Subject: Pneumatic cylinder actuator with handwheel for our large globe control valves

We build globe control valves for process plants. For the largest ones we need a pneumatic cylinder actuator with a handwheel. It runs on plant air. If the air fails, the valve needn't go to a set position, but an operator must be able to open or close it by hand, and it must then stay where he leaves it.

The valve travels 120 mm and needs 25 kN both ways. Air may drop to 4 bar and can reach 10 bar, at which nothing may yield. By hand we want the same 25 kN with no more than 350 N at the rim, and the full travel in 200 turns at most. The wheel may be 560 mm across, with its centre 400 to 550 mm above the bonnet face.

Height is limited to 1,200 mm. Apart from the handwheel, nothing may stand more than 250 mm from the stem axis. The bonnet carries 175 kg. The actuator stands outdoors, at -15 to +60 °C.

The bonnet needs an 88 mm bore and six holes on a 125 mm circle: 18 mm at 45, 135, 225 and 315 degrees, 16 mm at 90 and 270. Our stem clamp takes a male M33 x 2 end, its tip 158 mm above the bonnet face at the bottom of the travel. Air connections are 3/4 NPT. Near the top we need two 12 mm holes for air fittings, each 5 kg with its weight 60 mm out from the hole.

We expect 300 a year at a works cost of about €2,400. Our works does welding, sheet metal, milling, grinding and turning up to 500 mm long. Forgings, mouldings, castings, extrusions, pressings, gears, heat treatment and coatings come from suppliers.

**Design reasoning**

## What the valve demands

The hard case for size is 25 kN at 4 bar. The hard case for strength is 10 bar. For the handwheel I take a pull of 360 N.

25 kN / 0.4 MPa is 62,500 mm². With a 40 mm rod this needs a bore of 285 mm. Of the preferred sizes, 250 gives only 19 kN, so the bore is 315. Its rod side has 76,700 mm²: 30.7 kN at 4 bar. The full side pushes with 78 kN at 10 bar.

## Where the spring and the handwheel would go

| Choice | Option | At the brief's limits | Result |
|---|---|---|---|
| Return | Spring | Air must beat a 25 kN spring and still give 25 kN: bore 399 mm, with ears and brackets 268 mm from the axis | Too wide |
| | Air both ways | Bore 315, 226 mm from the axis | Chosen |
| Handwheel | Screw on top of the cylinder | Yoke 415 mm and cylinder 298 mm put the wheel above 700 mm | Too high |
| | Wheel directly on a nut round the stem | 138 N·m / 0.28 m = 490 N | Too heavy |
| | Worm gearbox between yoke and cylinder | Axis at 471 mm; 138 N·m / 6 / 0.242 m = 95 N before gear and bearing losses | Chosen |

The 138 N·m is the thread torque: 25,000 N × 31.5 mm × (0.020 slope + 0.155 friction).

From the bonnet upward come an open yoke, gearbox, spacer and cylinder. The wheel is dished by 30 degrees, which brings its rim out past the cylinder's ears and leaves room for hands.

## A hand drive that lets go

The worm turns a bronze drive nut, held between two thrust bearings. The nut moves a threaded pipe round the rod. Two teeth of a limiter plate run in keyways of the pipe and stop it turning.

- The thread is Tr65 x 4. Its lead angle is 1.2 degrees, so it holds the valve where it is left.
- A single-start worm on 30 teeth would need 900 turns. Five starts give 6 to 1: 120 / 4 × 6 = 180 turns.

A self-locking thread fixed to the rod would block the air drive. So the rod slides freely in the pipe, and a taper pin joins them for hand use. In the rod's lower hole the pin serves the whole stroke. The upper hole picks up a shut valve when the pipe stands at mid travel, and lifts it 58 mm.

Two keys on the rod slide in slots of the pipe and keep the cross holes parallel. They are 20 and 18 mm wide, so the rod enters only with the tapers running the same way. For air service the pipe is wound up to a mark, where it clears the stem clamp.

## Carrying 78 kN through every joint

The reaction passes through top cover, barrel, base, spacer, gear cover, housing and yoke. The eight M8 screws of the gear cover are the tightest: 9.7 kN each. Class 10.9 at 35 N·m clamps with about 22 kN (35 / (0.2 × 0.008)), so the joint stays shut.

The rod would be 716 mm long, and the lathes take 500. It is made in two lengths, joined by M27 x 2 well below the rod seal. The joint's face has 409 mm²: 190 MPa in 42CrMo4.

A shut valve stops the piston 2 mm above the base; only without a valve does its hub land there. Seven machined lengths set this gap: yoke, housing, gear cover, spacer, base and the two rods. Held to ±0.2 mm each, they take up 1.4 mm at most. At the top the rod meets a limit screw.

## Sealing a 315 mm bore

The piston has three plastic rings. An O-ring presses the endless middle one on the bore. The outer two guide, so the iron piston never touches the barrel; each has a 10 mm gap for growth in heat. The barrel is aluminium because the same section in steel adds nearly 20 kg, which would use up the mass margin.

## Materials and processes at 300 a year

A yoke cut from solid would start as a 172 kg block (238 × 222 × 415 mm). The cost aim rules that out, and 300 a year pays for patterns.

| Pieces | Material | Process and what it asks |
|---|---|---|
| Yoke, spacer | Cast steel | Sand cast, machined, painted; draft and fillets |
| Gear housing, gear cover, base, top cover | Ductile iron | Sand cast, machined, painted; the eared ends have circle-milled spigots |
| Piston | Cast iron | Sand cast, turned |
| Barrel | Aluminium 6063-T6 | Extruded, honed, hard anodised; one section throughout |
| Rods, worm shaft | 42CrMo4 | Turned, milled, ground; rods hard-chromed, shaft zinc-plated |
| Drive nut, rod bearing | Phosphor bronze | Turned |
| Gear pipe | Stainless 316 | Turned, milled, broached; closed collar at the top |
| Limiter, rod keys | Stainless 304 | Milled, hard-chromed against galling |
| Limit screw; lock pin | Stainless 304; 420 | Turned, passivated |
| Piston and guide rings | HDPE | Turned; the endless one thin enough to stretch on |
| Wheel rim, spokes, hub, grip boss | Steel S235 | Rolled, coped or turned, welded, painted |
| Shaft caps | Steel S235 | Turned, painted |
| Grip, grip cap | Acetal | Turned; too few for a mould |
| Brackets, pin holder | Stainless 304 | Laser cut, bent |
| Labels | PET | Cut from film |

## Bought parts

The throated worm wheel is a stock gear, which saves a special hob. Bearings, seals, screws, parallel keys, circlip, eye nuts, chain and grease nipple are standard. So are two lockable three-way ball valves, 3/4 NPT with an L bore, which go loose in the box for the air lines.

## Order of assembly

1. Key the wheel on the drive nut and lower it into the housing on its thrust bearing. Screw the worm in from the side; fit its bearings and caps.
2. Add the upper thrust bearing, grease and cover. Screw the pipe down and fit the limiter from below.
3. Fit rod seal, bearing and circlip in the base; bolt on the barrel. Lower the piston with its rod from above and screw on the lower rod.
4. Close the top, then fit keys and spacer.
5. Bolt the gearbox on the yoke. Lower the cylinder, wide key over wide slot, and bolt it down. Fit wheel, holder, pin and labels.

## Check against the brief

| Target | Verdict |
|---|---|
| Travel 120 mm | Missed at the worst tolerances: 122 mm between the stops. With only 120 the gap that a tight valve seat needs under the hub would come off the lift; so 2 mm lie below the shut valve and 120 above it. Tolerances can widen that gap to 3.4 mm, leaving 118.6; barrel and pipe travel must grow to cover them. The pipe can follow 2.5 mm below shut, and at full lift the piston's rim stays 2 mm from the top cover |
| 25 kN at 4 bar | To be tested: 30.7 kN before seal friction |
| No yield at 10 bar | To be tested; the piston's seat on the rod sees 197 MPa (78 kN / 395 mm²), plus the nut's preload. That sum and the bending of the yoke's plates must be worked out first |
| 25 kN by hand, 350 N | To be tested: estimated 140 N greased, under 300 N with poor grease |
| 200 turns | Met: 180, once pinned in the lower hole; on a shut valve, winding the pipe down from its mark to that hole takes 165 more; whether the 200 covers both must be asked |
| Stays where left | Met: 1.2 degrees, against a friction angle near 6 even at 0.1 |
| Wheel 560 mm; axis 400 to 550 | Met: 514 mm over the swing of the grip, and 471 mm |
| Height 1,200 mm; 250 mm from axis | Met: 1,089 and 226 mm |
| 175 kg | To be weighed: estimated at about 162 kg, allowing 2 kg for the two ball valves in the air lines; 172 with the two 5 kg fittings. Castings can vary by more than the 3 kg left, so piston and covers must lose weight |
| Bonnet and stem end | Met: 88 mm bore, four 18 mm and two 16 mm holes on 125 mm at the angles asked; M33 x 2, tip at 158 mm |
| 3/4 NPT | To be tested with the taper gauge |
| Two 5 kg fittings | Met: 75 MPa in the bracket (49 N × 91 mm / 60 mm³); 304 yields near 205 |
| Outdoors, -15 to +60 °C | To be tested, once the pipe has its bellows |
| €2,400 | Not costed; castings, the stock gear, a welded wheel and bent brackets serve it; quotes and works hours must be summed before release |

Trade-offs I accept, and what stays open:

- Without air nothing holds the valve until the pin is in. Both chambers must be vented first, and no air let in while it is pinned, or the rod could cost a hand. The line to each port therefore gets one of the lockable ball valves: turned to vent, it shuts off the line and empties its chamber. Both are locked there before the pin goes in, and stay locked until it is out. They add to cost and mass, and as loose parts they aren't drawn.
- On fresh grease a full pull may give an estimated 115 kN, which would dent the pin's seats in the pipe and put 446 MPa of shear on the pin. Still open: both must be strengthened, and the buyer asked what his valve bears. No bar may be used on the wheel.
- The pipe has no wiper, so its thread is open to dirt. Fresh grease pushes old grease out along it. Outdoors it needs a bellows, which isn't in the model yet.
- A new rod seal means taking off the keys and drawing the whole rod upward.
- The yoke needs its own turning fixture before the first lot.

design.py (build123d, millimetres) builds the pieces and their assembly, and ends with product, the parts list, where each made piece names the folder of its shop programs. Part 1 of 2:

FILE: design.py
"""Double-acting pneumatic valve actuator, bore 315, stroke 122, with a side handwheel."""

import math

from build123d import *


SEAT_GAP = 2  # left under the piston's hub by a shut valve, so that the valve seats before the piston lands
STROKE = 120 + SEAT_GAP  # between the stops; the valve travels 120
DRAFT = 1
FIT = 0.1  # the usual play, as of a spigot in its bore
MOUTH = 1  # chamfer at the mouth of a seat
PILOT_H = 3  # height of the centring spigots between the flanges
CLEAR = {6: 6.6, 8: 9, 12: 13.5, 16: 17.5}  # clearance holes, ISO 273
WASHER = {6: (6.4, 12, 1.6), 8: (8.4, 16, 1.6), 12: (13, 24, 2.5), 16: (17, 30, 3)}  # ISO 7089: bore, outside, thickness
SPRING_WASHER = {8: (8.8, 14.8, 2), 10: (11.1, 18.1, 2.2), 12: (13.1, 21.1, 2.5), 16: (17.4, 27.4, 3.5)}  # DIN 127 B
HEX_HEAD = {6: (10, 4), 8: (13, 5.3), 10: (16, 6.4), 12: (18, 7.5), 16: (24, 10), 33: (50, 20)}  # across flats, height

# Yoke; its widths hold at the parting, y = 0
YOKE_H, YOKE_W, YOKE_DEPTH, YOKE_DISC_D = 415, 238, 120, 222
YOKE_FRAME_Z = (7, 413)
YOKE_WINDOW_W, YOKE_WINDOW_Z = 204, (28, 392)
YOKE_CORNER_R, YOKE_WINDOW_R, YOKE_BLEND_R, YOKE_EDGE_R = 22, 7, 10, 5
YOKE_RIB_X, YOKE_RIB_T, YOKE_RIB_FLARE = 72, 14, 22
YOKE_SEAT_Z, SPOT_D = 395, 32  # seats of the M16 washers, cored, as no tool reaches under the plate
YOKE_PILOT_D, YOKE_PILOT_H, YOKE_PCD = 112, 8, 170
FOOT_D, FOOT_H, FOOT_BORE, FOOT_PCD = 150, 32, 88, 125  # bonnet face; its bolt circle is that of ISO 5210 F12
FOOT_HOLES = [(18, (45, 135, 225, 315)), (16, (90, 270))]  # diameter, angles
SCALE_HOLE_Y, SCALE_HOLE_Z = -18, (172, 212)  # M5, for a travel scale

# Gear housing
HOUSING_D, HOUSING_H, FLANGE_D, HOUSING_FLANGE_H = 202, 100, 212, 11
WORM_Y, WORM_H = 100, 56
TUBE_D, TUBE_X, TUBE_RIM, TUBE_FLARE = 84, 99, 6, 20
CHAMBER_D, CHAMBER_Z, TUNNEL_D, SEAT_D, SEAT_L = 168, 35, 66, 62.02, 28  # seats H7: the outer rings slide, and the caps locate them
POCKET_D, JOURNAL_D, JOURNAL_L = 106, 80.2, 14.5  # room for a thrust bearing, and the bores that bear the drive nut's hubs
NIPPLE_X, NIPPLE_Z, NIPPLE_SPOT_D, NIPPLE_THREAD = -65, 96.5, 16, (8, 1)  # grease nipple M8x1 on the worm tube
FLANGE_PCD, FLANGE_SCREWS, FLANGE_TAP = 184, 8, 20
CAP_D, CAP_T, CAP_PCD = 100, 10, 80
CAP_SEAL_Z, CAP_RECESS, CAP_BORE = -5.5, (54, 2), 35.3
TAP_DEPTH = {6: 10, 8: 14, 10: 22, 12: 21, 16: 23}  # blind threads in iron and steel

# Gear cover and spacer
COVER_H, COVER_FLANGE_T, COVER_TOP_T, COVER_SEAT_R = 86, 9, 16, 83
COVER_BOSS_D, COVER_BOSS_H, COVER_NECK_D, COVER_RIB_R, COVER_RIB_T, COVER_RIB_BLEND = 108, 25, 88, 76, 14, 3
COVER_BORE, PILOT_D, COVER_SEAL_Z = 65.4, 130, -6  # the bore guides the gear pipe
SPACER_H, SPACER_FLANGE_T, SPACER_NECK_D, SPACER_SEAT_R = 141, 20, 108, 68
SPACER_BORE = 78

MODULE, TEETH, STARTS, FLANK, BACKLASH, WORM_D = 5, 30, 5, 20, 0.4, 50  # module and flank angle hold along the worm's axis (form ZA)
WHEEL_D, WORM_LEAD, WORM_ROOT_D, WORM_TIP_D = MODULE * TEETH, STARTS * math.pi * MODULE, WORM_D - 2.5 * MODULE, WORM_D + 2 * MODULE
WORM_GAP = MODULE * math.pi / 2 - 2.5 * MODULE * math.tan(math.radians(FLANK))  # width of the groove's floor
WORM_L, WORM_NECK_D, WORM_COLLAR_D, WORM_COLLAR_L = 60, 36, 39.6, 6  # the collar passes the wheel's throat as the worm is screwed in
WHEEL_OD, WHEEL_W, WHEEL_BORE = 165, 32, 96
WHEEL_KEY = (12, 8, 32, 5, 3.3)  # DIN 6885 B: width, height, length, depth in drive nut and in wheel
NUT_L, NUT_THREAD_L, NUT_BORE, NUT_SEAL_Z = 96, 60, 67, 40  # bronze drive nut
GREASE_HOLE_D, GREASE_HOLES = 4, ((1, 45), (-1, 135))  # the gearbox is sealed, so fresh grease leaves it through the nut's thread and past the limiter
BEARING_BORE, BEARING_D, BEARING_W, BEARING_X, BEARING_SEAT_D = 35, 62, 14, 77, 35.01  # ball bearing 6007, on a seat of k5
BALL_PCD, BALL_D = 48.5, 8
END_PLAY = 0.2  # of the worm
SHIM = (85, 105, 0.5)  # DIN 988; its thickness is picked at assembly, to leave the thrust bearings just free

# Thrust ball bearing 51116
THRUST_BORE = 80  # bore of the shaft washer
THRUST_OD = 105  # outside diameter of the housing washer
THRUST_H = 19  # height
THRUST_HB = 82  # bore of the housing washer, clear of the shaft
THRUST_R = 1  # smallest corner radius of the washers
THRUST_BALL = 10.318  # ball diameter
THRUST_N = 25  # balls

# Gear pipe with its self-locking thread Tr65x4 LH (ISO 2904; turning the handwheel clockwise closes the valve), and the limiter
PIPE_D, PIPE_BORE, PIPE_Z, PIPE_HOLE_H, KEYWAY_W = 60, 41, 296, 18, 12
MARK_H, MARK_W, MARK_DEPTH = 41, 1.5, 0.5  # neutral mark: wound up to the limiter, the pipe clears the stem clamp over the whole stroke
TR_D, PITCH, TR_ROOT_D, TR_NUT_D, TR_GAP, TR_FLANK = 65, 4, 60.5, (61, 65.5), 1.45, 15
PIPE_THREAD_Z, PIPE_RELIEF_L, KEY_SLOT_PLAY, SLOT_END = (80, 270), 12, 0.3, 10  # the slots end short of the collar, which stays a closed ring
SLOT_BEVEL = 0.5  # the edges of slots and keyways are bevelled to so far under the thread's root, so that they don't shave the nut
STOP_D, OVERTRAVEL = 75, 0.5  # the collar stops the pipe just beyond the stroke of the rod's lower hole
LIMITER_D, LIMITER_BORE, LIMITER_T, LIMITER_PCD = 110, 74, 20, 94
KEYWAY_X, KEYWAY_L, TOOTH_X, TOOTH_W, TOOTH_ROOT_R = 23, 182, 24, 11.7, 3.5  # two hard-chromed teeth in two keyways keep the pipe from turning

# Cylinder
BORE, BARREL_D, BARREL_H = 315, 336, 220
EARS, EAR_R, EAR_TIP, EAR_W, EAR_CORNER_R, EAR_BLEND_R, EDGE_R = 6, 177, 196, 42, 17, 10, 4
BARREL_TAP, EAR_PORT_D, BARREL_LEAD_IN = 36, 9, 1.5
SPIGOT_H, SPIGOT_GAP, RECESS_D, SEAL_Z = 14, 0.2, 296, 4.5
BASE_T, BASE_PAD_H = 25, 5
BASE_FLOOR, BASE_BOSS_D, BASE_BORE = 6, 90, 40.4
TOP_T, DOME_D, DOME_H, TOP_BOSS_D, TOP_BOSS_H = 32, 312, 41, (124, 102), 48
TOP_CEILING, SHANK_RELIEF = 10, (33.6, 6)
PORT_Y, PORT_BOSS_D, PORT_BOSS_H = 131, 44, 39
PORT_D, PORT_PITCH, PORT_DRILL, PORT_CORE, PORT_TAP = 26.57, 1.814, 23.5, 23.7, 16  # 3/4-14 NPT (ASME B1.20.1), tapped to gauge depth; its 1:16 taper isn't drawn
BUSH_D, BUSH_L, BUSH_FLANGE_D, BUSH_FLANGE_T, ROD_GLAND_L = 48, 26, 52, 4, 5.9
CLIP_GROOVE_D, CLIP_GROOVE_W, CLIP_Z = 55, 2.15, 7  # for a circlip DIN 472 52x2
GLAND = {2.5: (1.95, 3.3), 3: (2.4, 3.8), 3.5: (2.8, 4.7), 5: (4.1, 5.9)}  # O-ring grooves by cord: depth, width

# Piston and rod
PISTON_D, PISTON_RIM_Z, PISTON_RIM_BORE, PISTON_WEB_Z = 314, (20, 68), 280, (36, 52)
PISTON_HUB_D, PISTON_HUB_H, PISTON_BORE, RING_GROOVE_W = 80, 58, 32, 10.2
PISTON_RING_D, RING_W, RING_T, RING_PITCH = 314.96, 10, 1.6, 15
RING_PLAY = 0.4  # under the rings, as the barrel shrinks more than the piston in frost
RING_LEAD_IN = (0.5, 1.5)  # depth, length; in both mouths of the endless ring, which passes over its O-ring either way up
RING_GAP = 10  # butt joint of the two guide rings, which grow 8 mm more than the bore at 70 C
ROD_D, ROD_Z, STEM_THREAD, STEM_THREAD_L = 40, 158 - SEAT_GAP, 33, 47  # M33x2, for the stem clamp; drawn with the piston on the base, while a shut valve holds the tip at 158
FINE_PITCH, ROD_HOLE_PITCH = 2, 62  # pinned in the lower hole, the handwheel runs the whole stroke; the upper one takes up a shut valve from mid travel
NUT_THREAD, ROD_NUT_AF, ROD_NUT_H, ROD_SEAT_L, ROD_TOP_L = 30, 46, 25.6, 50, 86  # M30x2
LOWER_ROD_L = 380 + SEAT_GAP  # two lengths, screwed together out of sight, as the lathe takes 500
JOINT_THREAD, JOINT_L, JOINT_DEPTH, JOINT_PILOT_D, JOINT_PILOT_L, JOINT_RECESS = 27, 38, 46, 28, 6, 11  # the recess takes the pilot and the thread's run-out
ROD_LEAD_IN = (1.5, 5)  # depth, length; the upper length enters the rod's O-ring with it (ISO 3601-2)
ROD_FLATS, ROD_FLATS_L, ROD_FLATS_Z = 36, 22, (295, 64)  # spanner flats on the lower and the upper length, short of the seal's run
KEY_L, KEY_H, KEY_SEAT, KEY_SCREW_PITCH, KEY_SINK = 50, 13, 14, 26, (14, 8.5)
KEY_W, KEY_TURNS = (20, 18), (270, 90)  # front and back; unequal, so that the rod enters the pipe only with their taper holes the same way round
KEY_LAP = 20  # so much of the keys stays in the pipe with the rod right up and the pipe right down
KEY_PLAY = (0.2, 0.05)  # in length and width

# Handwheel
SHAFT_D, SHAFT_END_D, HUB_D, HUB_X, HUB_L, HUB_CHAMFER = 34.95, 28, 60, 168, 38, 1.5
SHAFT_KEY = (8, 7, 25, 4, 3.3)  # DIN 6885 A: width, height, length, depth in shaft and in hub
END_WASHER = (10.5, 40, 1.5)
RIM_R, RIM_TUBE, TUBE_WALL, SPOKE_D, SPOKES, DISH, GRIP_ANGLE = 242, 22, 2, 15, 4, 30, 45
BOSS_D, BOSS_HEAD_D, BOSS_Z = 16, 20, (-4, 11.5, 16)
GRIP_D, GRIP_L, GRIP_DOME, GRIP_RIM = (20, 30), 84, 7, 1.5
GRIP_PIN, GRIP_BORE, GRIP_SEAT_Z, GRIP_POCKET_D, GRIP_PLUG_L = (12, 60), 12.2, 59.3, 19, 15  # shoulder screw ISO 7379
BEAD_H, BEAD_Z, BEAD_GROOVE, PLUG_BORE = 0.3, 12.5, (19.8, 3), 15.5  # the cap's plug has six long fingers, which snap into a groove of the grip
PLUG_SLITS, PLUG_SLIT, PRY_NOTCH = 3, (3, 14), (6, 0.8)  # cuts across the plug, and a notch for a blade: width, depth

# Sheet pieces, lock pin and labels
SHEET_T, BEND_R = 3, 4
BRACKET_W, BRACKET_BACK, BRACKET_REACH, BRACKET_H, BRACKET_HOLE, BRACKET_HOLE_Z = 40, 16, 45, 52, 12, 39
HOLDER_W, HOLDER_H, HOLDER_REACH, HOLDER_Y, HOLDER_Z = 50, 50, 31, -29, 324
HOLDER_PIN, HOLDER_CHAIN_HOLE, HOLDER_HOLE_D, HOLDER_SCREWS = (20, -12), (25, 18), (14, 6), [(15, -20), (15, -40)]
PIN_D, PIN_L, PIN_COLLAR, PIN_HEAD, PIN_EYE_D, PIN_EYE_Z = 12, 75, (22, 4), (16, 26), 4, 11
PIN_TAPER, PIN_SEAT = 1 / 50, 40  # taper of ISO 2339; the pin wedges in pipe and rod with its tip so far past their axis
CHAIN_LINKS = 20
CHAIN_RUN = [(32.4, -24.5, 11), (46, -28, 6), (60, -23, 4), (62, -6, 9), (48, 1, 14), (39, -11, 7), (40, -21, -5), (52, -17, -10), (56, -1, -6), (50, 14, -2.5), (39, 18, -1.5)]
LABEL_T, LABEL_ANGLE = 0.3, -30
NAME_PLATE, STICKER, WARNING_PLATE = (25, 75, 930), (40, 90, 830), (65, 24, -88)  # width, height, place

# Sizes that follow from those above
NUT_COLLAR_W = WHEEL_W + 2 * FIT  # the collar takes the thrust; the wheel lies on it, captive between the bearings
POCKET_Z = WORM_H - NUT_COLLAR_W / 2 - THRUST_H - SHIM[2]
COVER_SPIGOT_H = HOUSING_H - WORM_H - NUT_COLLAR_W / 2 - THRUST_H
CAP_SPIGOT_H = TUBE_X - BEARING_X - BEARING_W - END_PLAY / 2
WORM_Z = YOKE_H + WORM_H
COVER_Z = YOKE_H + HOUSING_H
SPACER_Z = COVER_Z + COVER_H
SPACER_TOP_Z = SPACER_Z + SPACER_H
BARREL_Z = SPACER_TOP_Z + BASE_PAD_H + BASE_T
TOP_Z = BARREL_Z + BARREL_H
PISTON_Z = BARREL_Z + SPIGOT_H
PIPE_TRAVEL = (-ROD_HOLE_PITCH - OVERTRAVEL, STROKE - ROD_HOLE_PITCH + OVERTRAVEL)
PIPE_L = SPACER_TOP_Z - PILOT_H - PIPE_TRAVEL[1] - PIPE_Z
STOP_Z = SPACER_Z - PILOT_H - 1 - PIPE_TRAVEL[0] - PIPE_Z
PISTON_ROD_L = PISTON_Z + ROD_TOP_L - ROD_Z - LOWER_ROD_L
ROD_R = (ROD_D - FIT) / 2  # of both lengths; the upper one passes the rod bearing
KEY_Z = PIPE_Z + PIPE_L + PIPE_TRAVEL[0] - KEY_LAP - STROKE + KEY_L / 2 - ROD_Z
PIPE_SLOT_Z = (ROD_Z + KEY_Z - KEY_L / 2 - PIPE_Z - PIPE_TRAVEL[1] - 1.5, STOP_Z - SLOT_END)
KEY_SLOT_W, KEY_SLOT_TOP = [width + KEY_SLOT_PLAY for width in KEY_W], KEY_SEAT + KEY_H + 0.5
GREASE_HOLE_Z = (NUT_COLLAR_W + THRUST_H) / 2
ROD_HOLES = [PIPE_Z + PIPE_HOLE_H - ROD_Z - n * ROD_HOLE_PITCH for n in (0, 1)]
LIMIT_SCREW_L = TOP_Z + TOP_BOSS_H - PISTON_Z - ROD_TOP_L - STROKE
RIM_X = HUB_X + HUB_L / 2 + (RIM_R - HUB_D / 2) * math.tan(math.radians(DISH))
COPE_Z = (RIM_R - HUB_D / 2) / math.cos(math.radians(DISH)) - FIT
SHAFT_END = HUB_X + HUB_L - FIT
RING_Z = [sum(PISTON_RIM_Z) / 2 + n * RING_PITCH for n in (-1, 0, 1)]
RING_BORE = BORE - 2 * RING_T
RING_SEAT_D = RING_BORE - RING_PLAY
GRIP_DOME_R = ((GRIP_D[1] / 2) ** 2 + (GRIP_DOME - GRIP_RIM) ** 2) / (2 * (GRIP_DOME - GRIP_RIM))
PIPE_GROOVE_Z = (WORM_Z - PIPE_Z + PITCH / 2 - PIPE_THREAD_Z[0]) % PITCH + PIPE_THREAD_Z[0] - PITCH  # the pipe's grooves face the ridges of the drive nut
DOME_SLOPE = math.degrees(math.atan(2 * (DOME_H - TOP_T) / (DOME_D - TOP_BOSS_D[0])))

UP = (Align.CENTER, Align.CENTER, Align.MIN)
DOWN = (Align.CENTER, Align.CENTER, Align.MAX)


def circle_of(pcd, count, start=None):
    """Centres on a bolt circle; without a start angle they straddle the axes."""
    start = 180 / count if start is None else start
    return [(pcd / 2 * math.cos(a), pcd / 2 * math.sin(a)) for a in (math.radians(start + 360 * n / count) for n in range(count))]


YOKE_SCREWS, LIMITER_SCREWS, CAP_SCREWS = circle_of(YOKE_PCD, 4), circle_of(LIMITER_PCD, 4), circle_of(CAP_PCD, 4)
FLANGE_HOLES, EAR_HOLES = circle_of(FLANGE_PCD, FLANGE_SCREWS), circle_of(2 * EAR_R, EARS, 0)
HOLDER_AT = Pos(YOKE_W / 2, 0, HOLDER_Z) * Rot(0, 0, -DRAFT) * Pos(0, HOLDER_Y, 0)
WARNING_AT = Pos(0, -DOME_D / 2, TOP_T) * Rot(DOME_SLOPE, 0, 0) * Pos(0, DOME_D / 2 + WARNING_PLATE[2], 0.3)


def level(z, flipped=False):
    return Location((0, 0, z), (0, 180 * flipped, 0))


def turned(outline, blends=()):
    """A solid of revolution about z from (radius, z) corners; blends are (corner, radius)."""
    with BuildPart() as solid:
        with BuildSketch(Plane.XZ) as section:
            with BuildLine():
                Polyline(*outline, close=True)
            make_face()
            for corner, radius in blends:
                fillet(section.vertices().sort_by_distance(corner)[0], radius)
        revolve(axis=Axis.Z)
    return solid.part


def ring(bore, outside, height, z=0):
    return turned([(bore / 2, z), (outside / 2, z), (outside / 2, z + height), (bore / 2, z + height)])


def recess(d, depth):
    """The room of a flat-bottomed seat below z = 0, with a chamfer at its mouth."""
    return turned([(0, 0), (d / 2 + MOUTH, 0), (d / 2, -MOUTH), (d / 2, -depth), (0, -depth)])


def helical_grooves(floor_r, mouth_r, floor_w, flank, lead, heights, left=False):
    """One turn of a trapezoidal groove from each of the heights, starting on +x."""
    mouth_w = floor_w + 2 * abs(mouth_r - floor_r) * math.tan(math.radians(flank))
    with BuildPart() as groove:
        with BuildSketch(Plane.XZ):
            with BuildLine():
                Polyline((floor_r, -floor_w / 2), (mouth_r, -mouth_w / 2), (mouth_r, mouth_w / 2), (floor_r, floor_w / 2), close=True)
            make_face()
        sweep(path=Edge.make_helix(lead, lead, floor_r, lefthand=left), is_frenet=True)
    return [Pos(0, 0, z) * groove.part for z in heights]


def yoke_casting():
    middle, window_h = sum(YOKE_WINDOW_Z) / 2, YOKE_WINDOW_Z[1] - YOKE_WINDOW_Z[0]
    with BuildPart() as yoke:
        with BuildSketch(Plane.XZ):
            with Locations((0, middle)):
                RectangleRounded(YOKE_W, YOKE_FRAME_Z[1] - YOKE_FRAME_Z[0], YOKE_CORNER_R)
        extrude(amount=YOKE_DISC_D / 2 + 1, both=True, taper=DRAFT)
        with BuildPart(mode=Mode.SUBTRACT) as windows:  # front and back, down to the ribs
            with BuildSketch(Plane.XZ.offset(YOKE_RIB_T / 2)):
                with Locations((0, middle)):
                    RectangleRounded(YOKE_WINDOW_W, window_h, YOKE_WINDOW_R)
            extrude(amount=YOKE_DISC_D / 2, taper=-DRAFT)
            fillet(windows.faces().sort_by(Axis.Y)[-1].edges(), EDGE_R)
            mirror(about=Plane.XZ)
        with BuildSketch() as plan:
            Circle(YOKE_DISC_D / 2)
            Rectangle(YOKE_W + 10, YOKE_DEPTH)
            fillet(plan.vertices().filter_by(lambda v: abs(v.X) < YOKE_W / 2 and abs(v.Y) > 1), YOKE_BLEND_R)
        extrude(amount=YOKE_H, mode=Mode.INTERSECT)
        seams = yoke.edges().filter_by(Axis.Z).filter_by(lambda e: abs(e.center().X) < YOKE_WINDOW_W / 2)
        fillet(yoke.edges().filter_by(lambda e: abs(e.center().Y) > YOKE_DEPTH / 2 - 0.1) - seams, YOKE_EDGE_R)
        with BuildSketch(Plane.XZ):  # opening between the ribs
            with Locations((0, middle)):
                RectangleRounded(2 * YOKE_RIB_X, window_h - 4, YOKE_RIB_FLARE)
        extrude(amount=YOKE_RIB_T, both=True, taper=-8, mode=Mode.SUBTRACT)
        with BuildSketch(Plane.XY.offset(YOKE_SEAT_Z)):
            with Locations(*YOKE_SCREWS):
                Circle(SPOT_D / 2)
        extrude(amount=-4, mode=Mode.SUBTRACT)
        with BuildPart():  # foot, with the raised bonnet face
            r, under, over = FOOT_D / 2, YOKE_FRAME_Z[0], YOKE_WINDOW_Z[0]
            add(turned([(0, 0), (r, 0), (r, under - 2), (r + 7, under + 2), (r + 7, over - 2), (r, over + 1), (r, FOOT_H), (0, FOOT_H)], [((r, under - 2), 3), ((r, over + 1), 3)]))
            with BuildSketch(Plane.XZ):
                Rectangle(YOKE_W, 2 * FOOT_H)
            extrude(amount=FOOT_D, both=True, taper=DRAFT, mode=Mode.INTERSECT)
        with Locations((0, 0, YOKE_H)):
            Cylinder(FLANGE_D / 2 - 1, 10, align=DOWN)  # seat of the gearbox
    return yoke.part


def make_yoke():
    with BuildPart() as yoke:
        add(yoke_casting())
        with Locations((0, 0, YOKE_H)):
            add(recess(YOKE_PILOT_D, 30), mode=Mode.SUBTRACT)
            with Locations(*YOKE_SCREWS):
                Hole(CLEAR[16] / 2, 30)
        with Locations(Plane.XY.offset(FOOT_H + 4)):
            Hole(FOOT_BORE / 2, 40)
            for d, angles in FOOT_HOLES:
                with Locations(*[circle_of(FOOT_PCD, 1, a)[0] for a in angles]):
                    Hole(d / 2, 40)
        with Locations(*[HOLDER_AT * Location((0, y, z), (0, 90, 0)) for y, z in HOLDER_SCREWS]):
            Hole(6 / 2, TAP_DEPTH[6] + 3)
        with Locations(*[Location((-YOKE_W / 2, SCALE_HOLE_Y, z), (0, -90, 0)) for z in SCALE_HOLE_Z]):
            Hole(5 / 2, 25)
    return yoke.part

def drilled(d, tap_depth):
    """Depth of a blind tapped hole: the drill goes on past the thread."""
    return tap_depth + d / 4 + 1

def housing_casting():
    lean = math.tan(math.radians(1.1 * DRAFT))
    shoulder, root = (FLANGE_D / 2 - lean * HOUSING_FLANGE_H, HOUSING_FLANGE_H), (HOUSING_D / 2 + lean * (HOUSING_H - HOUSING_FLANGE_H), HOUSING_FLANGE_H + 3)
    flare_x = TUBE_X - TUBE_RIM
    with BuildPart() as housing:
        add(turned([(0, 0), (FLANGE_D / 2, 0), shoulder, root, (HOUSING_D / 2, HOUSING_H), (0, HOUSING_H)], [(shoulder, 3), (root, 4)]))
        half = [(0, TUBE_X), (CAP_D / 2, TUBE_X), (CAP_D / 2, flare_x), (TUBE_D / 2, flare_x - TUBE_FLARE)]
        with Locations(Location((0, WORM_Y, WORM_H), (0, 90, 0))):
            add(turned(half + [(a, -x) for a, x in half[::-1]], [((TUBE_D / 2, x), 20) for x in (flare_x - TUBE_FLARE, TUBE_FLARE - flare_x)]))
        Cylinder((YOKE_PILOT_D - FIT) / 2, YOKE_PILOT_H, align=DOWN)
    return housing.part


def make_gear_housing():
    with BuildPart() as housing:
        add(housing_casting())
        with Locations((0, 0, HOUSING_H)):
            add(recess(CHAMBER_D, HOUSING_H - CHAMBER_Z), mode=Mode.SUBTRACT)
            Hole(POCKET_D / 2, HOUSING_H - POCKET_Z)
            Hole(COVER_BORE / 2)
            with Locations(*FLANGE_HOLES):
                Hole(8 / 2, drilled(8, FLANGE_TAP))
        with Locations((0, 0, POCKET_Z)):
            add(recess(JOURNAL_D, JOURNAL_L), mode=Mode.SUBTRACT)
        with Locations((NIPPLE_X, WORM_Y, HOUSING_H)):
            CounterBoreHole(NIPPLE_THREAD[0] / 2, NIPPLE_SPOT_D / 2, HOUSING_H - NIPPLE_Z, HOUSING_H - WORM_H)
        with Locations(Location((0, WORM_Y, WORM_H), (0, 90, 0))):
            Cylinder(TUNNEL_D / 2, 2 * (TUBE_X - SEAT_L), mode=Mode.SUBTRACT)
        for side in (1, -1):
            with Locations(Location((side * TUBE_X, WORM_Y, WORM_H), (0, side * 90, 0))):
                add(recess(SEAT_D, SEAT_L + 1), mode=Mode.SUBTRACT)
                with Locations(*CAP_SCREWS):
                    Hole(8 / 2, drilled(8, TAP_DEPTH[8]))
        with Locations(*YOKE_SCREWS):
            Cylinder(16 / 2, drilled(16, TAP_DEPTH[16]), align=UP, mode=Mode.SUBTRACT)
        with Locations(*[(x, y, -YOKE_PILOT_H) for x, y in LIMITER_SCREWS]):
            Cylinder(8 / 2, drilled(8, TAP_DEPTH[8]), align=UP, mode=Mode.SUBTRACT)
    return housing.part


def gear_cover_casting():
    top, neck, boss = COVER_H - COVER_TOP_T, COVER_NECK_D / 2, COVER_BOSS_D / 2
    rim, root = HOUSING_D / 2, COVER_FLANGE_T + 8
    spigot = (CHAMBER_D - FIT) / 2
    with BuildPart() as cover:
        add(turned([(0, -COVER_SPIGOT_H), (spigot - 0.5, -COVER_SPIGOT_H), (spigot, 0.5 - COVER_SPIGOT_H), (spigot, 0), (rim, 0), (rim, COVER_FLANGE_T), (COVER_SEAT_R, COVER_FLANGE_T), (COVER_SEAT_R, root - 4),
                    (boss, root), (boss, COVER_BOSS_H), (neck, COVER_BOSS_H + 2), (neck, top - 6), (neck + 10, top + 4), (0, top + 4)],
                   [((boss, root), 4), ((boss, COVER_BOSS_H), 4), ((neck, COVER_BOSS_H + 2), 4), ((neck, top - 6), 6)]))
        with BuildPart():  # upper flange; its underside has draft from the parting, y = 0
            with Locations((0, 0, COVER_H)):
                Cylinder(FLANGE_D / 2, 2 * COVER_TOP_T, align=DOWN)
            with BuildSketch(Plane.XZ):
                with Locations((0, COVER_H)):
                    Rectangle(2 * FLANGE_D, 2 * COVER_TOP_T + 2)
            extrude(amount=FLANGE_D, both=True, taper=DRAFT, mode=Mode.INTERSECT)
        with BuildPart():  # ribs
            with BuildSketch(Plane.XY.offset(COVER_FLANGE_T)) as cross:
                for turn in (0, 90):
                    Trapezoid(COVER_RIB_T + 3, COVER_RIB_R, 90 - 1.5 * DRAFT, rotation=turn, align=(Align.CENTER, Align.MIN))
                    Trapezoid(COVER_RIB_T + 3, COVER_RIB_R, 90 - 1.5 * DRAFT, rotation=turn + 180, align=(Align.CENTER, Align.MIN))
                fillet(cross.vertices().filter_by(lambda v: math.hypot(v.X, v.Y) > COVER_RIB_R - 1), EDGE_R)
            extrude(amount=top - COVER_FLANGE_T + 4)
        fillet(cover.edges(Select.NEW), COVER_RIB_BLEND)
    return cover.part


def seal_groove(r, z, cord, inward=True):
    """An O-ring's groove from z upward, in the round face of radius r."""
    depth, width = GLAND[cord]
    return ring(2 * (r - depth), 2 * r + 2, width, z) if inward else ring(2 * r - 2, 2 * (r + depth), width, z)


def make_gear_cover():
    with BuildPart() as cover:
        add(gear_cover_casting())
        add(seal_groove(CHAMBER_D / 2, COVER_SEAL_Z, 2.5), mode=Mode.SUBTRACT)
        with Locations((0, 0, COVER_H)):
            Hole(COVER_BORE / 2)
            add(recess(PILOT_D, PILOT_H + 1), mode=Mode.SUBTRACT)
            with Locations(*FLANGE_HOLES):
                Hole(12 / 2, COVER_TOP_T + 5)
        with Locations(level(-COVER_SPIGOT_H, True)):
            add(recess(JOURNAL_D, JOURNAL_L), mode=Mode.SUBTRACT)
            with Locations(*FLANGE_HOLES):
                Hole(CLEAR[8] / 2, 30)
    return cover.part


def spacer_outline():
    """The lower flange, from its rim to the neck."""
    r, neck, t = FLANGE_D / 2, SPACER_NECK_D / 2, SPACER_FLANGE_T
    return [(r, 0), (r, t - 2), (r - 2, t), (SPACER_SEAT_R, t), (neck + 6, t + 6), (neck, t + 22)]


def spacer_casting():
    lower = spacer_outline()
    upper = [(a, SPACER_H - z) for a, z in lower[::-1]]
    pilot = (PILOT_D - FIT) / 2
    return turned([(0, -PILOT_H), (pilot, -PILOT_H), (pilot, 0), *lower, *upper, (0, SPACER_H)], [(lower[-1], 20), (upper[0], 20)])


def make_spacer():
    with BuildPart() as spacer:
        add(spacer_casting())
        with Locations((0, 0, SPACER_H)):
            Hole(SPACER_BORE / 2)
            add(recess(PILOT_D, PILOT_H + 1), mode=Mode.SUBTRACT)
            with Locations(*FLANGE_HOLES):
                Hole(CLEAR[12] / 2)
    return spacer.part


def cap_outline():
    spigot = (BEARING_D - FIT) / 2
    return [(spigot - 0.5, -CAP_SPIGOT_H), (spigot, 1 - CAP_SPIGOT_H), (spigot, 0), (CAP_D / 2, 0), (CAP_D / 2, CAP_T - 1), (CAP_D / 2 - 1, CAP_T)]


def make_blind_cap():
    with BuildPart() as cap:
        add(turned([(0, -CAP_SPIGOT_H), *cap_outline(), (0, CAP_T)]))
        add(seal_groove(BEARING_D / 2, CAP_SEAL_Z, 2.5), mode=Mode.SUBTRACT)
        with Locations(level(-CAP_SPIGOT_H, True)):  # clears the bearing's inner ring
            add(recess(*CAP_RECESS), mode=Mode.SUBTRACT)
        with Locations(*CAP_SCREWS):
            Hole(CLEAR[8] / 2)
    return cap.part


def make_shaft_cap():
    with BuildPart() as cap:
        add(make_blind_cap())
        Hole(CAP_BORE / 2)
        add(seal_groove(SHAFT_D / 2, 0, 3, inward=False), mode=Mode.SUBTRACT)
    return cap.part


def worm_outline():
    """From the blind end to the wheel's end; z = 0 lies at the mesh."""
    end, flank, journal, seat = BEARING_X + BEARING_W, WORM_L / 2, BEARING_SEAT_D / 2, (SHAFT_END_D - 0.03) / 2
    half = [(WORM_TIP_D / 2, flank - 4), (WORM_NECK_D / 2, flank + 8), (WORM_NECK_D / 2, BEARING_X - WORM_COLLAR_L - 6), (WORM_COLLAR_D / 2, BEARING_X - WORM_COLLAR_L),
            (WORM_COLLAR_D / 2, BEARING_X), (journal, BEARING_X)]
    return [(journal - 1, -end), (journal, 1 - end), *[(r, -z) for r, z in half[::-1]], *half, (journal, end), (SHAFT_D / 2, end + 1), (SHAFT_D / 2, HUB_X - 2), (SHAFT_D / 2 - 0.5, HUB_X),
            (seat, HUB_X), (seat, SHAFT_END - 1), (seat - 1, SHAFT_END)]


def make_worm_shaft():
    outline = worm_outline()
    with BuildPart() as worm:
        add(turned([(0, outline[0][1]), *outline, (0, SHAFT_END)]))
        for start in range(STARTS):
            with Locations(Rot(0, 0, 90 + 360 * start / STARTS)):
                add(helical_grooves(WORM_ROOT_D / 2, WORM_TIP_D / 2 + 1, WORM_GAP, FLANK, WORM_LEAD, [-WORM_LEAD / 2]), mode=Mode.SUBTRACT)
        with BuildSketch(Plane.YZ.offset(SHAFT_END_D / 2 - SHAFT_KEY[3])):
            with Locations((0, HUB_X + HUB_L / 2)):
                SlotOverall(SHAFT_KEY[2], SHAFT_KEY[0], rotation=90)
        extrude(amount=SHAFT_KEY[1], mode=Mode.SUBTRACT)
        with Locations((0, 0, SHAFT_END)):
            Hole(10 / 2, drilled(10, TAP_DEPTH[10]))
    return worm.part


def nut_outline():
    """The drive nut's blank, from the lower hub to the upper one; z = 0 lies at the mesh."""
    hub, collar, end = THRUST_BORE / 2, (WHEEL_BORE - 0.03) / 2, NUT_L / 2
    half = [(collar, NUT_COLLAR_W / 2 - 0.3), (collar - 0.3, NUT_COLLAR_W / 2), (hub, NUT_COLLAR_W / 2), (hub, end - 1), (hub - 1, end), (NUT_BORE / 2, end),
            (NUT_BORE / 2, NUT_THREAD_L / 2 + 2), (TR_NUT_D[0] / 2, NUT_THREAD_L / 2 - 1)]
    return [(r, -z) for r, z in half[::-1]] + half


def make_drive_nut():
    with BuildPart() as nut:
        add(turned(nut_outline()))
        add(helical_grooves(TR_NUT_D[1] / 2, TR_NUT_D[0] / 2 - 0.5, TR_GAP, TR_FLANK, PITCH, [n * PITCH for n in range(-9, 9)], left=True), mode=Mode.SUBTRACT)
        for end in (level(0), level(0, True)):
            add(end * seal_groove(JOURNAL_D / 2, NUT_SEAL_Z, 2.5), mode=Mode.SUBTRACT)
        with Locations((WHEEL_BORE / 2 - WHEEL_KEY[3], 0)):
            Box(WHEEL_KEY[1], WHEEL_KEY[0], NUT_L, align=(Align.MIN, Align.CENTER, Align.CENTER), mode=Mode.SUBTRACT)
        for side, turn in GREASE_HOLES:  # grease holes, from inside each thrust bearing
            with Locations(Rot(0, 0, turn) * Location((0, 0, side * GREASE_HOLE_Z), (0, 90, 0))):
                Hole(GREASE_HOLE_D / 2)
    return nut.part


def pipe_outline():
    """The plain end passes through the nut's thread; the collar at the top is the stop both ways."""
    r, crest, stop, (start, end) = PIPE_D / 2, TR_D / 2, STOP_D / 2, PIPE_THREAD_Z
    return [(r - 1, 0), (r, 1), (r, start), (crest, start + crest - r), (crest, end), (r, end),
            (r, end + PIPE_RELIEF_L), (crest, end + PIPE_RELIEF_L), (crest, STOP_Z), (stop, STOP_Z), (stop, PIPE_L - 1), (stop - 1, PIPE_L)]


def bevel_foot(width):
    """How far from the pipe's axis the bevel of a slot begins."""
    return math.sqrt(TR_ROOT_D ** 2 - width ** 2) / 2 - SLOT_BEVEL


def pin_hole_outline():
    """The taper that takes the lock pin; z runs to the front from the rod's axis."""
    return [((PIN_D + PIN_TAPER * (PIN_SEAT + z)) / 2, z) for z in (-TR_D / 2, TR_D / 2)]


def pin_hole(z):
    return Location((0, 0, z), (90, 0, 0)) * turned([(0, -TR_D / 2), *pin_hole_outline(), (0, TR_D / 2)])


def make_gear_pipe():
    turns = [PIPE_GROOVE_Z + n * PITCH for n in range(int((PIPE_THREAD_Z[1] - PIPE_GROOVE_Z) / PITCH) + 2)]
    with BuildPart() as pipe:
        add(turned([(PIPE_BORE / 2, 0), *pipe_outline(), (PIPE_BORE / 2, PIPE_L)]))
        add(helical_grooves(TR_ROOT_D / 2, TR_D / 2 + 0.5, TR_GAP, TR_FLANK, PITCH, turns, left=True), mode=Mode.SUBTRACT)
        add([ring(PIPE_D - 2 * MARK_DEPTH, TR_D, MARK_W, MARK_H), pin_hole(PIPE_HOLE_H)], mode=Mode.SUBTRACT)
        keyways = [(turn, KEYWAY_W, (-KEYWAY_W, KEYWAY_L), KEYWAY_X) for turn in (0, 180)]  # for the limiter's teeth
        slots = [(turn, width, PIPE_SLOT_Z, 1) for turn, width in zip(KEY_TURNS, KEY_SLOT_W)]  # for the rod's keys
        for turn, width, (low, high), floor in keyways + slots:
            with BuildPart(mode=Mode.PRIVATE) as slot:
                with BuildSketch(Plane.YZ.offset(bevel_foot(width))) as mouth:
                    with Locations((0, (low + high) / 2)):
                        SlotOverall(high - low, width, rotation=90)
                extrude(mouth.sketch, floor - bevel_foot(width))
                extrude(mouth.sketch, TR_D / 2 + 1 - bevel_foot(width), taper=-45)
            add(Rot(0, 0, turn) * slot.part, mode=Mode.SUBTRACT)
        for turn, width in zip(KEY_TURNS, KEY_SLOT_W):  # the keys pass inside the collar
            with Locations(Location((0, 0, PIPE_SLOT_Z[1] - width), (0, 0, turn))):
                Box(KEY_SLOT_TOP, width, PIPE_L, align=(Align.MIN, Align.CENTER, Align.MIN), mode=Mode.SUBTRACT)
    return pipe.part


def limiter_opening():
    with BuildSketch() as opening:
        Circle(LIMITER_BORE / 2)
        with PolarLocations(TOOTH_X, 2):
            Rectangle(TOOTH_X, TOOTH_W, align=(Align.MIN, Align.CENTER), mode=Mode.SUBTRACT)
        fillet(opening.vertices().filter_by(lambda v: abs(v.X) > TOOTH_X + 1), TOOTH_ROOT_R)
    return opening.sketch


def make_limiter():
    with BuildPart() as limiter:
        with BuildSketch():
            Circle(LIMITER_D / 2)
            add(limiter_opening(), mode=Mode.SUBTRACT)
            with Locations(*LIMITER_SCREWS):
                Circle(CLEAR[8] / 2, mode=Mode.SUBTRACT)
        extrude(amount=LIMITER_T)
    return limiter.part


def eared_outline():
    """The cylinder seen from above: a circle with six ears."""
    with BuildSketch() as plan:
        Circle(BARREL_D / 2)
        with PolarLocations(EAR_TIP, EARS):
            RectangleRounded(2 * EAR_W, EAR_W, EAR_CORNER_R, align=(Align.MAX, Align.CENTER))
        fillet(plan.vertices().filter_by(lambda v: math.hypot(v.X, v.Y) < BARREL_D / 2 + 0.01), EAR_BLEND_R)
    return plan.sketch


def make_barrel():
    with BuildPart() as barrel:
        extrude(eared_outline(), BARREL_H)
        with Locations(*EAR_HOLES):
            Hole(EAR_PORT_D / 2)
        width, length = BARREL_LEAD_IN, BARREL_LEAD_IN / math.tan(math.radians(30))
        add(turned([(0, 0), (BORE / 2 + width, 0), (BORE / 2, length), (BORE / 2, BARREL_H - length), (BORE / 2 + width, BARREL_H), (0, BARREL_H)]), mode=Mode.SUBTRACT)
        for face in (Plane.XY.offset(BARREL_H), Rot(180, 0, 0)):
            with Locations(face):
                with Locations(*EAR_HOLES):
                    Hole(16 / 2, drilled(16, BARREL_TAP))
    return barrel.part


def cylinder_end(thickness, recess_z, boss_d=0):
    """Flange from z = 0 up and spigot down, as both ends of the cylinder have them."""
    spigot, hollow = (BORE - SPIGOT_GAP) / 2, RECESS_D / 2
    boss = [(0, -SPIGOT_H), (boss_d / 2, -SPIGOT_H), (boss_d / 2 + 3, recess_z)] if boss_d else [(0, recess_z)]
    with BuildPart() as end:
        extrude(eared_outline(), thickness)
        draft(end.faces().filter_by(lambda f: abs(f.center().Z - thickness / 2) < 1), Plane.XY, -DRAFT)
        fillet(end.faces().sort_by(Axis.Z)[-1].edges(), EDGE_R)
        add(turned([(0, 0), (0, -SPIGOT_H), (spigot - MOUTH, -SPIGOT_H), (spigot, MOUTH - SPIGOT_H), (spigot, 0)]))
        add(turned([(0, -SPIGOT_H - 1), (hollow, -SPIGOT_H - 1), (hollow, -SPIGOT_H), (hollow - 1, recess_z), *boss[::-1]], [(corner, EDGE_R) for corner in [(hollow - 1, recess_z), *boss[2:]]]), mode=Mode.SUBTRACT)
    return end.part


def port_boss(z):
    return Pos(0, PORT_Y, 0) * turned([(0, z - 12), (PORT_BOSS_D / 2 + 3, z - 12), (PORT_BOSS_D / 2, z), (0, z)])


def top_cover_casting():
    with BuildPart() as cover:
        add(cylinder_end(TOP_T, TOP_CEILING))
        add(turned([(0, TOP_T), (DOME_D / 2, TOP_T), (TOP_BOSS_D[0] / 2, DOME_H), (TOP_BOSS_D[1] / 2, TOP_BOSS_H), (0, TOP_BOSS_H)]))
        add(port_boss(PORT_BOSS_H))
        with Locations(WARNING_AT):
            Box(WARNING_PLATE[0] + 1, WARNING_PLATE[1] + 1, 3, align=DOWN)  # flat seat of the warning plate
    return cover.part


def cylinder_end_cuts(port_z):
    with BuildPart() as cuts:
        add(seal_groove(BORE / 2, -SEAL_Z - GLAND[5][1], 5))
        with Locations(*EAR_HOLES):
            Cylinder(CLEAR[16] / 2, 4 * TOP_T)
        with Locations((0, PORT_Y, port_z)):
            Cylinder(PORT_DRILL / 2, 4 * TOP_T)
            Cylinder(PORT_D / 2, 2 * PORT_TAP)
    return cuts.part


def make_top_cover():
    with BuildPart() as cover:
        add(top_cover_casting())
        add(cylinder_end_cuts(PORT_BOSS_H), mode=Mode.SUBTRACT)
        with Locations((0, 0, TOP_BOSS_H)):
            CounterBoreHole(STEM_THREAD / 2, STEM_THREAD / 2 + GLAND[3.5][1], GLAND[3.5][0])
            Hole(SHANK_RELIEF[0] / 2, SHANK_RELIEF[1])
    return cover.part


def base_casting():
    """Built spigot down, like the top cover, and turned over in the product."""
    r, pilot, pad = FLANGE_D / 2, (PILOT_D - FIT) / 2, BASE_T + BASE_PAD_H
    with BuildPart() as base:
        add(cylinder_end(BASE_T, -BASE_FLOOR, BASE_BOSS_D))
        add(turned([(0, BASE_T - 1), (r + 8, BASE_T - 1), (r + 8, BASE_T), (r + 1, BASE_T), (r, pad), (pilot, pad), (pilot, pad + PILOT_H), (0, pad + PILOT_H)], [((r + 1, BASE_T), 3)]))
        add(port_boss(pad))
    return base.part

def make_cylinder_base():
    with BuildPart() as base:
        add(base_casting())
        add(cylinder_end_cuts(BASE_T + BASE_PAD_H), mode=Mode.SUBTRACT)
        Hole(BASE_BORE / 2)
        with Locations(Location((0, 0, -SPIGOT_H), (180, 0, 0))):
            CounterBoreHole(BUSH_D / 2, BUSH_FLANGE_D / 2, CLIP_Z + BUSH_FLANGE_T, CLIP_Z + BUSH_L + ROD_GLAND_L)
            with Locations((0, 0, -CLIP_Z - BUSH_FLANGE_T)):
                CounterSinkHole(BUSH_D / 2, BUSH_D / 2 + 0.5, 1, 90)
        add(ring(BUSH_D, CLIP_GROOVE_D, CLIP_GROOVE_W, CLIP_Z - SPIGOT_H - CLIP_GROOVE_W), mode=Mode.SUBTRACT)
        with Locations(*[(x, y, BASE_T + BASE_PAD_H) for x, y in FLANGE_HOLES]):
            Hole(12 / 2, drilled(12, TAP_DEPTH[12]))
    return base.part


def bush_outline():
    r, flange, bore = (BUSH_D - 0.06) / 2, BUSH_FLANGE_D / 2 - 0.2, ROD_D / 2
    return [(bore, 0), (r - 0.5, 0), (r, 0.5), (r, BUSH_L - BUSH_FLANGE_T), (flange, BUSH_L - BUSH_FLANGE_T), (flange, BUSH_L), (bore + 1, BUSH_L), (bore, BUSH_L - 1)]


def make_rod_bearing():
    return turned(bush_outline())


def limit_screw_outline():
    r, end = STEM_THREAD / 2, -LIMIT_SCREW_L
    return [(r - 2, end), (r, end + 2), (r, 0)]


def make_limit_screw():
    with BuildPart() as screw:
        add(hexagon(*HEX_HEAD[STEM_THREAD], both=False))
        add(turned([(0, -LIMIT_SCREW_L), *limit_screw_outline(), (0, 0)]))
    return screw.part


def piston_casting():
    hub, rim, r = PISTON_HUB_D / 2, PISTON_RIM_BORE / 2, PISTON_D / 2
    (low, high), (under, over) = PISTON_RIM_Z, PISTON_WEB_Z
    return turned([(0, 0), (hub, 0), (hub, low - 2), (hub + 5, low - 2), (rim, under), (rim + 3, low), (r - 1, low), (r, low + 1), (r, high - 1), (r - 1, high), (rim + 3, high), (rim, over),
                   (hub, PISTON_HUB_H - 2), (hub - 2, PISTON_HUB_H), (0, PISTON_HUB_H)], [((rim, under), 6), ((rim, over), 6)])


def make_piston():
    with BuildPart() as piston:
        add(piston_casting())
        with Locations(Rot(180, 0, 0)):
            CounterSinkHole(PISTON_BORE / 2, PISTON_BORE / 2 + 0.5, counter_sink_angle=90)
        add(seal_groove(PISTON_BORE / 2, PISTON_HUB_H / 2, 3, inward=False), mode=Mode.SUBTRACT)
        for z in RING_Z:
            add(ring(RING_SEAT_D, BORE, RING_GROOVE_W, z - RING_GROOVE_W / 2), mode=Mode.SUBTRACT)
        add(seal_groove(RING_BORE / 2, RING_Z[1] - GLAND[5][1] / 2, 5), mode=Mode.SUBTRACT)
    return piston.part


def piston_ring_bore():
    r, (depth, length) = RING_BORE / 2, RING_LEAD_IN
    return [(r + depth, 0), (r, length), (r, RING_W - length), (r + depth, RING_W)]


def make_piston_ring():
    return turned([*piston_ring_bore(), (PISTON_RING_D / 2, RING_W), (PISTON_RING_D / 2, 0)])


def make_guide_ring():
    with BuildPart() as guide:
        add(ring(RING_BORE, PISTON_RING_D, RING_W))
        with Locations((BORE / 2, 0)):
            Box(RING_W, RING_GAP, RING_W, align=UP, mode=Mode.SUBTRACT)
    return guide.part


def spanner_flats(z):
    with BuildPart() as flats:
        with BuildSketch(Plane.XZ.offset(ROD_FLATS / 2)):
            with Locations((0, z)):
                Rectangle(ROD_D, ROD_FLATS_L)
        extrude(amount=3, taper=-45)
        mirror(about=Plane.XZ)
    return flats.part


def piston_rod_outline():
    r, seat, shoulder = ROD_R, PISTON_BORE / 2 - 0.025, PISTON_ROD_L - ROD_TOP_L
    return [(r - ROD_LEAD_IN[0], 0), (r, ROD_LEAD_IN[1]), (r, shoulder), (seat, shoulder), (seat, shoulder + ROD_SEAT_L - 3), (NUT_THREAD / 2, shoulder + ROD_SEAT_L),
            (NUT_THREAD / 2, PISTON_ROD_L - 1.5), (NUT_THREAD / 2 - 1.5, PISTON_ROD_L)]


def make_piston_rod():
    with BuildPart() as rod:
        add(turned([(0, 0), *piston_rod_outline(), (0, PISTON_ROD_L)]))
        add(spanner_flats(ROD_FLATS_Z[1]), mode=Mode.SUBTRACT)
        with Locations(Rot(180, 0, 0)):
            Hole(JOINT_THREAD / 2, JOINT_DEPTH)
            CounterSinkHole(JOINT_PILOT_D / 2, JOINT_PILOT_D / 2 + 0.5, JOINT_RECESS, 90)
    return rod.part


def lower_rod_outline():
    r, stem, joint, pilot = ROD_R, STEM_THREAD / 2, JOINT_THREAD / 2, (JOINT_PILOT_D - 0.05) / 2
    end, pilot_end = LOWER_ROD_L + JOINT_L, LOWER_ROD_L + JOINT_PILOT_L
    return [(stem - 1.5, 0), (stem, 1.5), (stem, STEM_THREAD_L), (r - 2, STEM_THREAD_L), (r, STEM_THREAD_L + 5), (r, LOWER_ROD_L - 2), (r - 0.5, LOWER_ROD_L),
            (pilot, LOWER_ROD_L), (pilot, pilot_end - 0.5), (joint, pilot_end), (joint, end - 1.5), (joint - 1.5, end)]


def make_lower_rod():
    with BuildPart() as rod:
        add(turned([(0, 0), *lower_rod_outline(), (0, LOWER_ROD_L + JOINT_L)]))
        add([spanner_flats(ROD_FLATS_Z[0]), *[pin_hole(z) for z in ROD_HOLES]], mode=Mode.SUBTRACT)
        for turn, width in zip(KEY_TURNS, KEY_W):
            with BuildSketch(Plane.YZ.rotated((0, 0, turn)).offset(KEY_SEAT)):
                with Locations((0, KEY_Z)):
                    SlotOverall(KEY_L, width, rotation=90)
            extrude(amount=KEY_H, mode=Mode.SUBTRACT)
        with Locations(Plane.XZ):
            with Locations((0, KEY_Z - KEY_SCREW_PITCH / 2), (0, KEY_Z + KEY_SCREW_PITCH / 2)):
                Hole(8 / 2)
    return rod.part


def make_rod_key(width=KEY_W[0]):
    with BuildPart() as key:
        with BuildSketch():
            SlotOverall(KEY_L - KEY_PLAY[0], width - KEY_PLAY[1])
        extrude(amount=KEY_H)
        with Locations((-KEY_SCREW_PITCH / 2, 0, KEY_H), (KEY_SCREW_PITCH / 2, 0, KEY_H)):
            CounterBoreHole(CLEAR[8] / 2, KEY_SINK[0] / 2, KEY_SINK[1])
    return key.part


def make_narrow_rod_key():
    return make_rod_key(KEY_W[1])


def make_wheel_hub():
    with BuildPart() as hub:
        Cylinder(HUB_D / 2, HUB_L, align=UP)
        chamfer(hub.edges().filter_by(GeomType.CIRCLE), HUB_CHAMFER)
        with Locations(Rot(180, 0, 0)):
            CounterSinkHole(SHAFT_END_D / 2, SHAFT_END_D / 2 + 0.5, counter_sink_angle=90)
        Box(SHAFT_END_D / 2 + SHAFT_KEY[4], SHAFT_KEY[0], HUB_L, align=(Align.MIN, Align.CENTER, Align.MIN), mode=Mode.SUBTRACT)
    return hub.part


def make_wheel_rim():
    with BuildPart() as rim:
        Torus(RIM_R, RIM_TUBE / 2)
        Torus(RIM_R, RIM_TUBE / 2 - TUBE_WALL, mode=Mode.SUBTRACT)
        with Locations((RIM_R, 0, BOSS_Z[0])):
            Cylinder(BOSS_D / 2, RIM_TUBE, align=UP, mode=Mode.SUBTRACT)
    return rim.part


def make_spoke():
    with BuildPart() as spoke:
        with Locations((0, 0, -SPOKE_D)):
            add(ring(SPOKE_D - 2 * TUBE_WALL, SPOKE_D, COPE_Z + SPOKE_D))
        split(bisect_by=Plane.XY.rotated((0, DISH, 0)))  # mitred to the hub
        with Locations(Location((0, 0, COPE_Z), (90, 0, 0))):
            Cylinder(RIM_TUBE / 2, 2 * SPOKE_D, mode=Mode.SUBTRACT)  # coped to the rim
    return spoke.part


def boss_outline():
    r, (foot, seat, top) = (BOSS_D - FIT) / 2, BOSS_Z
    return [(r - 0.5, foot), (r, foot + 0.5), (r, seat), (BOSS_HEAD_D / 2, seat), (BOSS_HEAD_D / 2, top)]


def make_grip_boss():
    return turned([(5, BOSS_Z[0]), *boss_outline(), (5, BOSS_Z[2])])


def make_grip():
    bore, pocket, seat = GRIP_BORE / 2, GRIP_POCKET_D / 2, GRIP_SEAT_Z
    with BuildPart() as grip:
        add(turned([(bore, 0), (GRIP_D[0] / 2, 0), (GRIP_D[1] / 2, GRIP_L), (pocket + 0.5, GRIP_L), (pocket, GRIP_L - 0.5), (pocket, seat), (bore, seat)]))
        add(ring(GRIP_BORE, *BEAD_GROOVE, GRIP_L - BEAD_Z - BEAD_GROOVE[1]), mode=Mode.SUBTRACT)
    return grip.part


def plug_outline():
    """The bead has a lead-in, and a back of 45 degrees to come out again."""
    plug, bead = (GRIP_POCKET_D - FIT) / 2, GRIP_POCKET_D / 2 + BEAD_H
    return [(plug - 0.1, -GRIP_PLUG_L), (bead, -BEAD_Z - 0.9), (bead, plug - bead - BEAD_Z), (plug, -BEAD_Z), (plug, 0), (GRIP_D[1] / 2, 0)]


def make_grip_cap():
    r, drill_point = GRIP_D[1] / 2, PLUG_BORE / 2 / math.tan(math.radians(70))
    with BuildPart() as cap:
        with BuildSketch(Plane.XZ):
            with BuildLine():
                Polyline((0, GRIP_DOME), (0, drill_point), (PLUG_BORE / 2, 0), (PLUG_BORE / 2, -GRIP_PLUG_L), *plug_outline(), (r, GRIP_RIM))
                RadiusArc((r, GRIP_RIM), (0, GRIP_DOME), -GRIP_DOME_R)
            make_face()
        revolve(axis=Axis.Z)
        with Locations((0, 0, -GRIP_PLUG_L)):
            with PolarLocations(0, PLUG_SLITS, angular_range=180):
                Box(2 * r, *PLUG_SLIT, align=UP, mode=Mode.SUBTRACT)
        with Locations((r - 1, 0)):
            Cylinder(PRY_NOTCH[0] / 2, PRY_NOTCH[1], align=UP, mode=Mode.SUBTRACT)
    return cap.part


def bent_angle(reach, drop, width):
    """A flat leg along +x on z = 0, bent down at x = reach."""
    with BuildPart() as angle:
        with BuildSketch(Plane.XZ) as section:
            Polygon((0, 0), (reach - SHEET_T, 0), (reach - SHEET_T, SHEET_T - drop), (reach, SHEET_T - drop), (reach, SHEET_T), (0, SHEET_T), align=None)
            fillet(section.vertices().sort_by_distance((reach - SHEET_T, 0))[0], BEND_R)
            fillet(section.vertices().sort_by_distance((reach, SHEET_T))[0], BEND_R + SHEET_T)
        extrude(amount=width / 2, both=True)
        fillet(angle.edges().filter_by(Axis.Z).group_by(Axis.X)[0] + angle.edges().filter_by(Axis.X).group_by(Axis.Z)[0], SHEET_T)
    return angle.part


def make_bracket():
    with BuildPart() as bracket:
        with Locations((-BRACKET_BACK, 0, 0)):
            add(bent_angle(BRACKET_BACK + BRACKET_REACH, BRACKET_H, BRACKET_W))
        Hole(CLEAR[16] / 2)
        with Locations(Location((0, 0, SHEET_T - BRACKET_HOLE_Z), (0, 90, 0))):
            Hole(BRACKET_HOLE / 2)
    return bracket.part


def make_pin_holder():
    with BuildPart() as holder:
        with Locations(Location((HOLDER_REACH, 0, -SHEET_T), (0, 0, 180))):
            add(bent_angle(HOLDER_REACH, HOLDER_H, HOLDER_W))
        for centre, d in zip((HOLDER_PIN, HOLDER_CHAIN_HOLE), HOLDER_HOLE_D):
            with Locations(centre):
                Hole(d / 2)
        with Locations(*[Location((0, y, z), (0, 90, 0)) for y, z in HOLDER_SCREWS]):
            Hole(CLEAR[6] / 2)
    return holder.part


def pin_outline():
    r, (collar_d, collar_h), (head_d, top) = PIN_D / 2, PIN_COLLAR, PIN_HEAD
    return [(r - 1, -PIN_L), (r + 3 * PIN_TAPER / 2, 3 - PIN_L), (r + PIN_L * PIN_TAPER / 2, 0), (collar_d / 2, 0), (collar_d / 2, collar_h), (head_d / 2, collar_h), (head_d / 2, top - 1), (head_d / 2 - 1, top)]
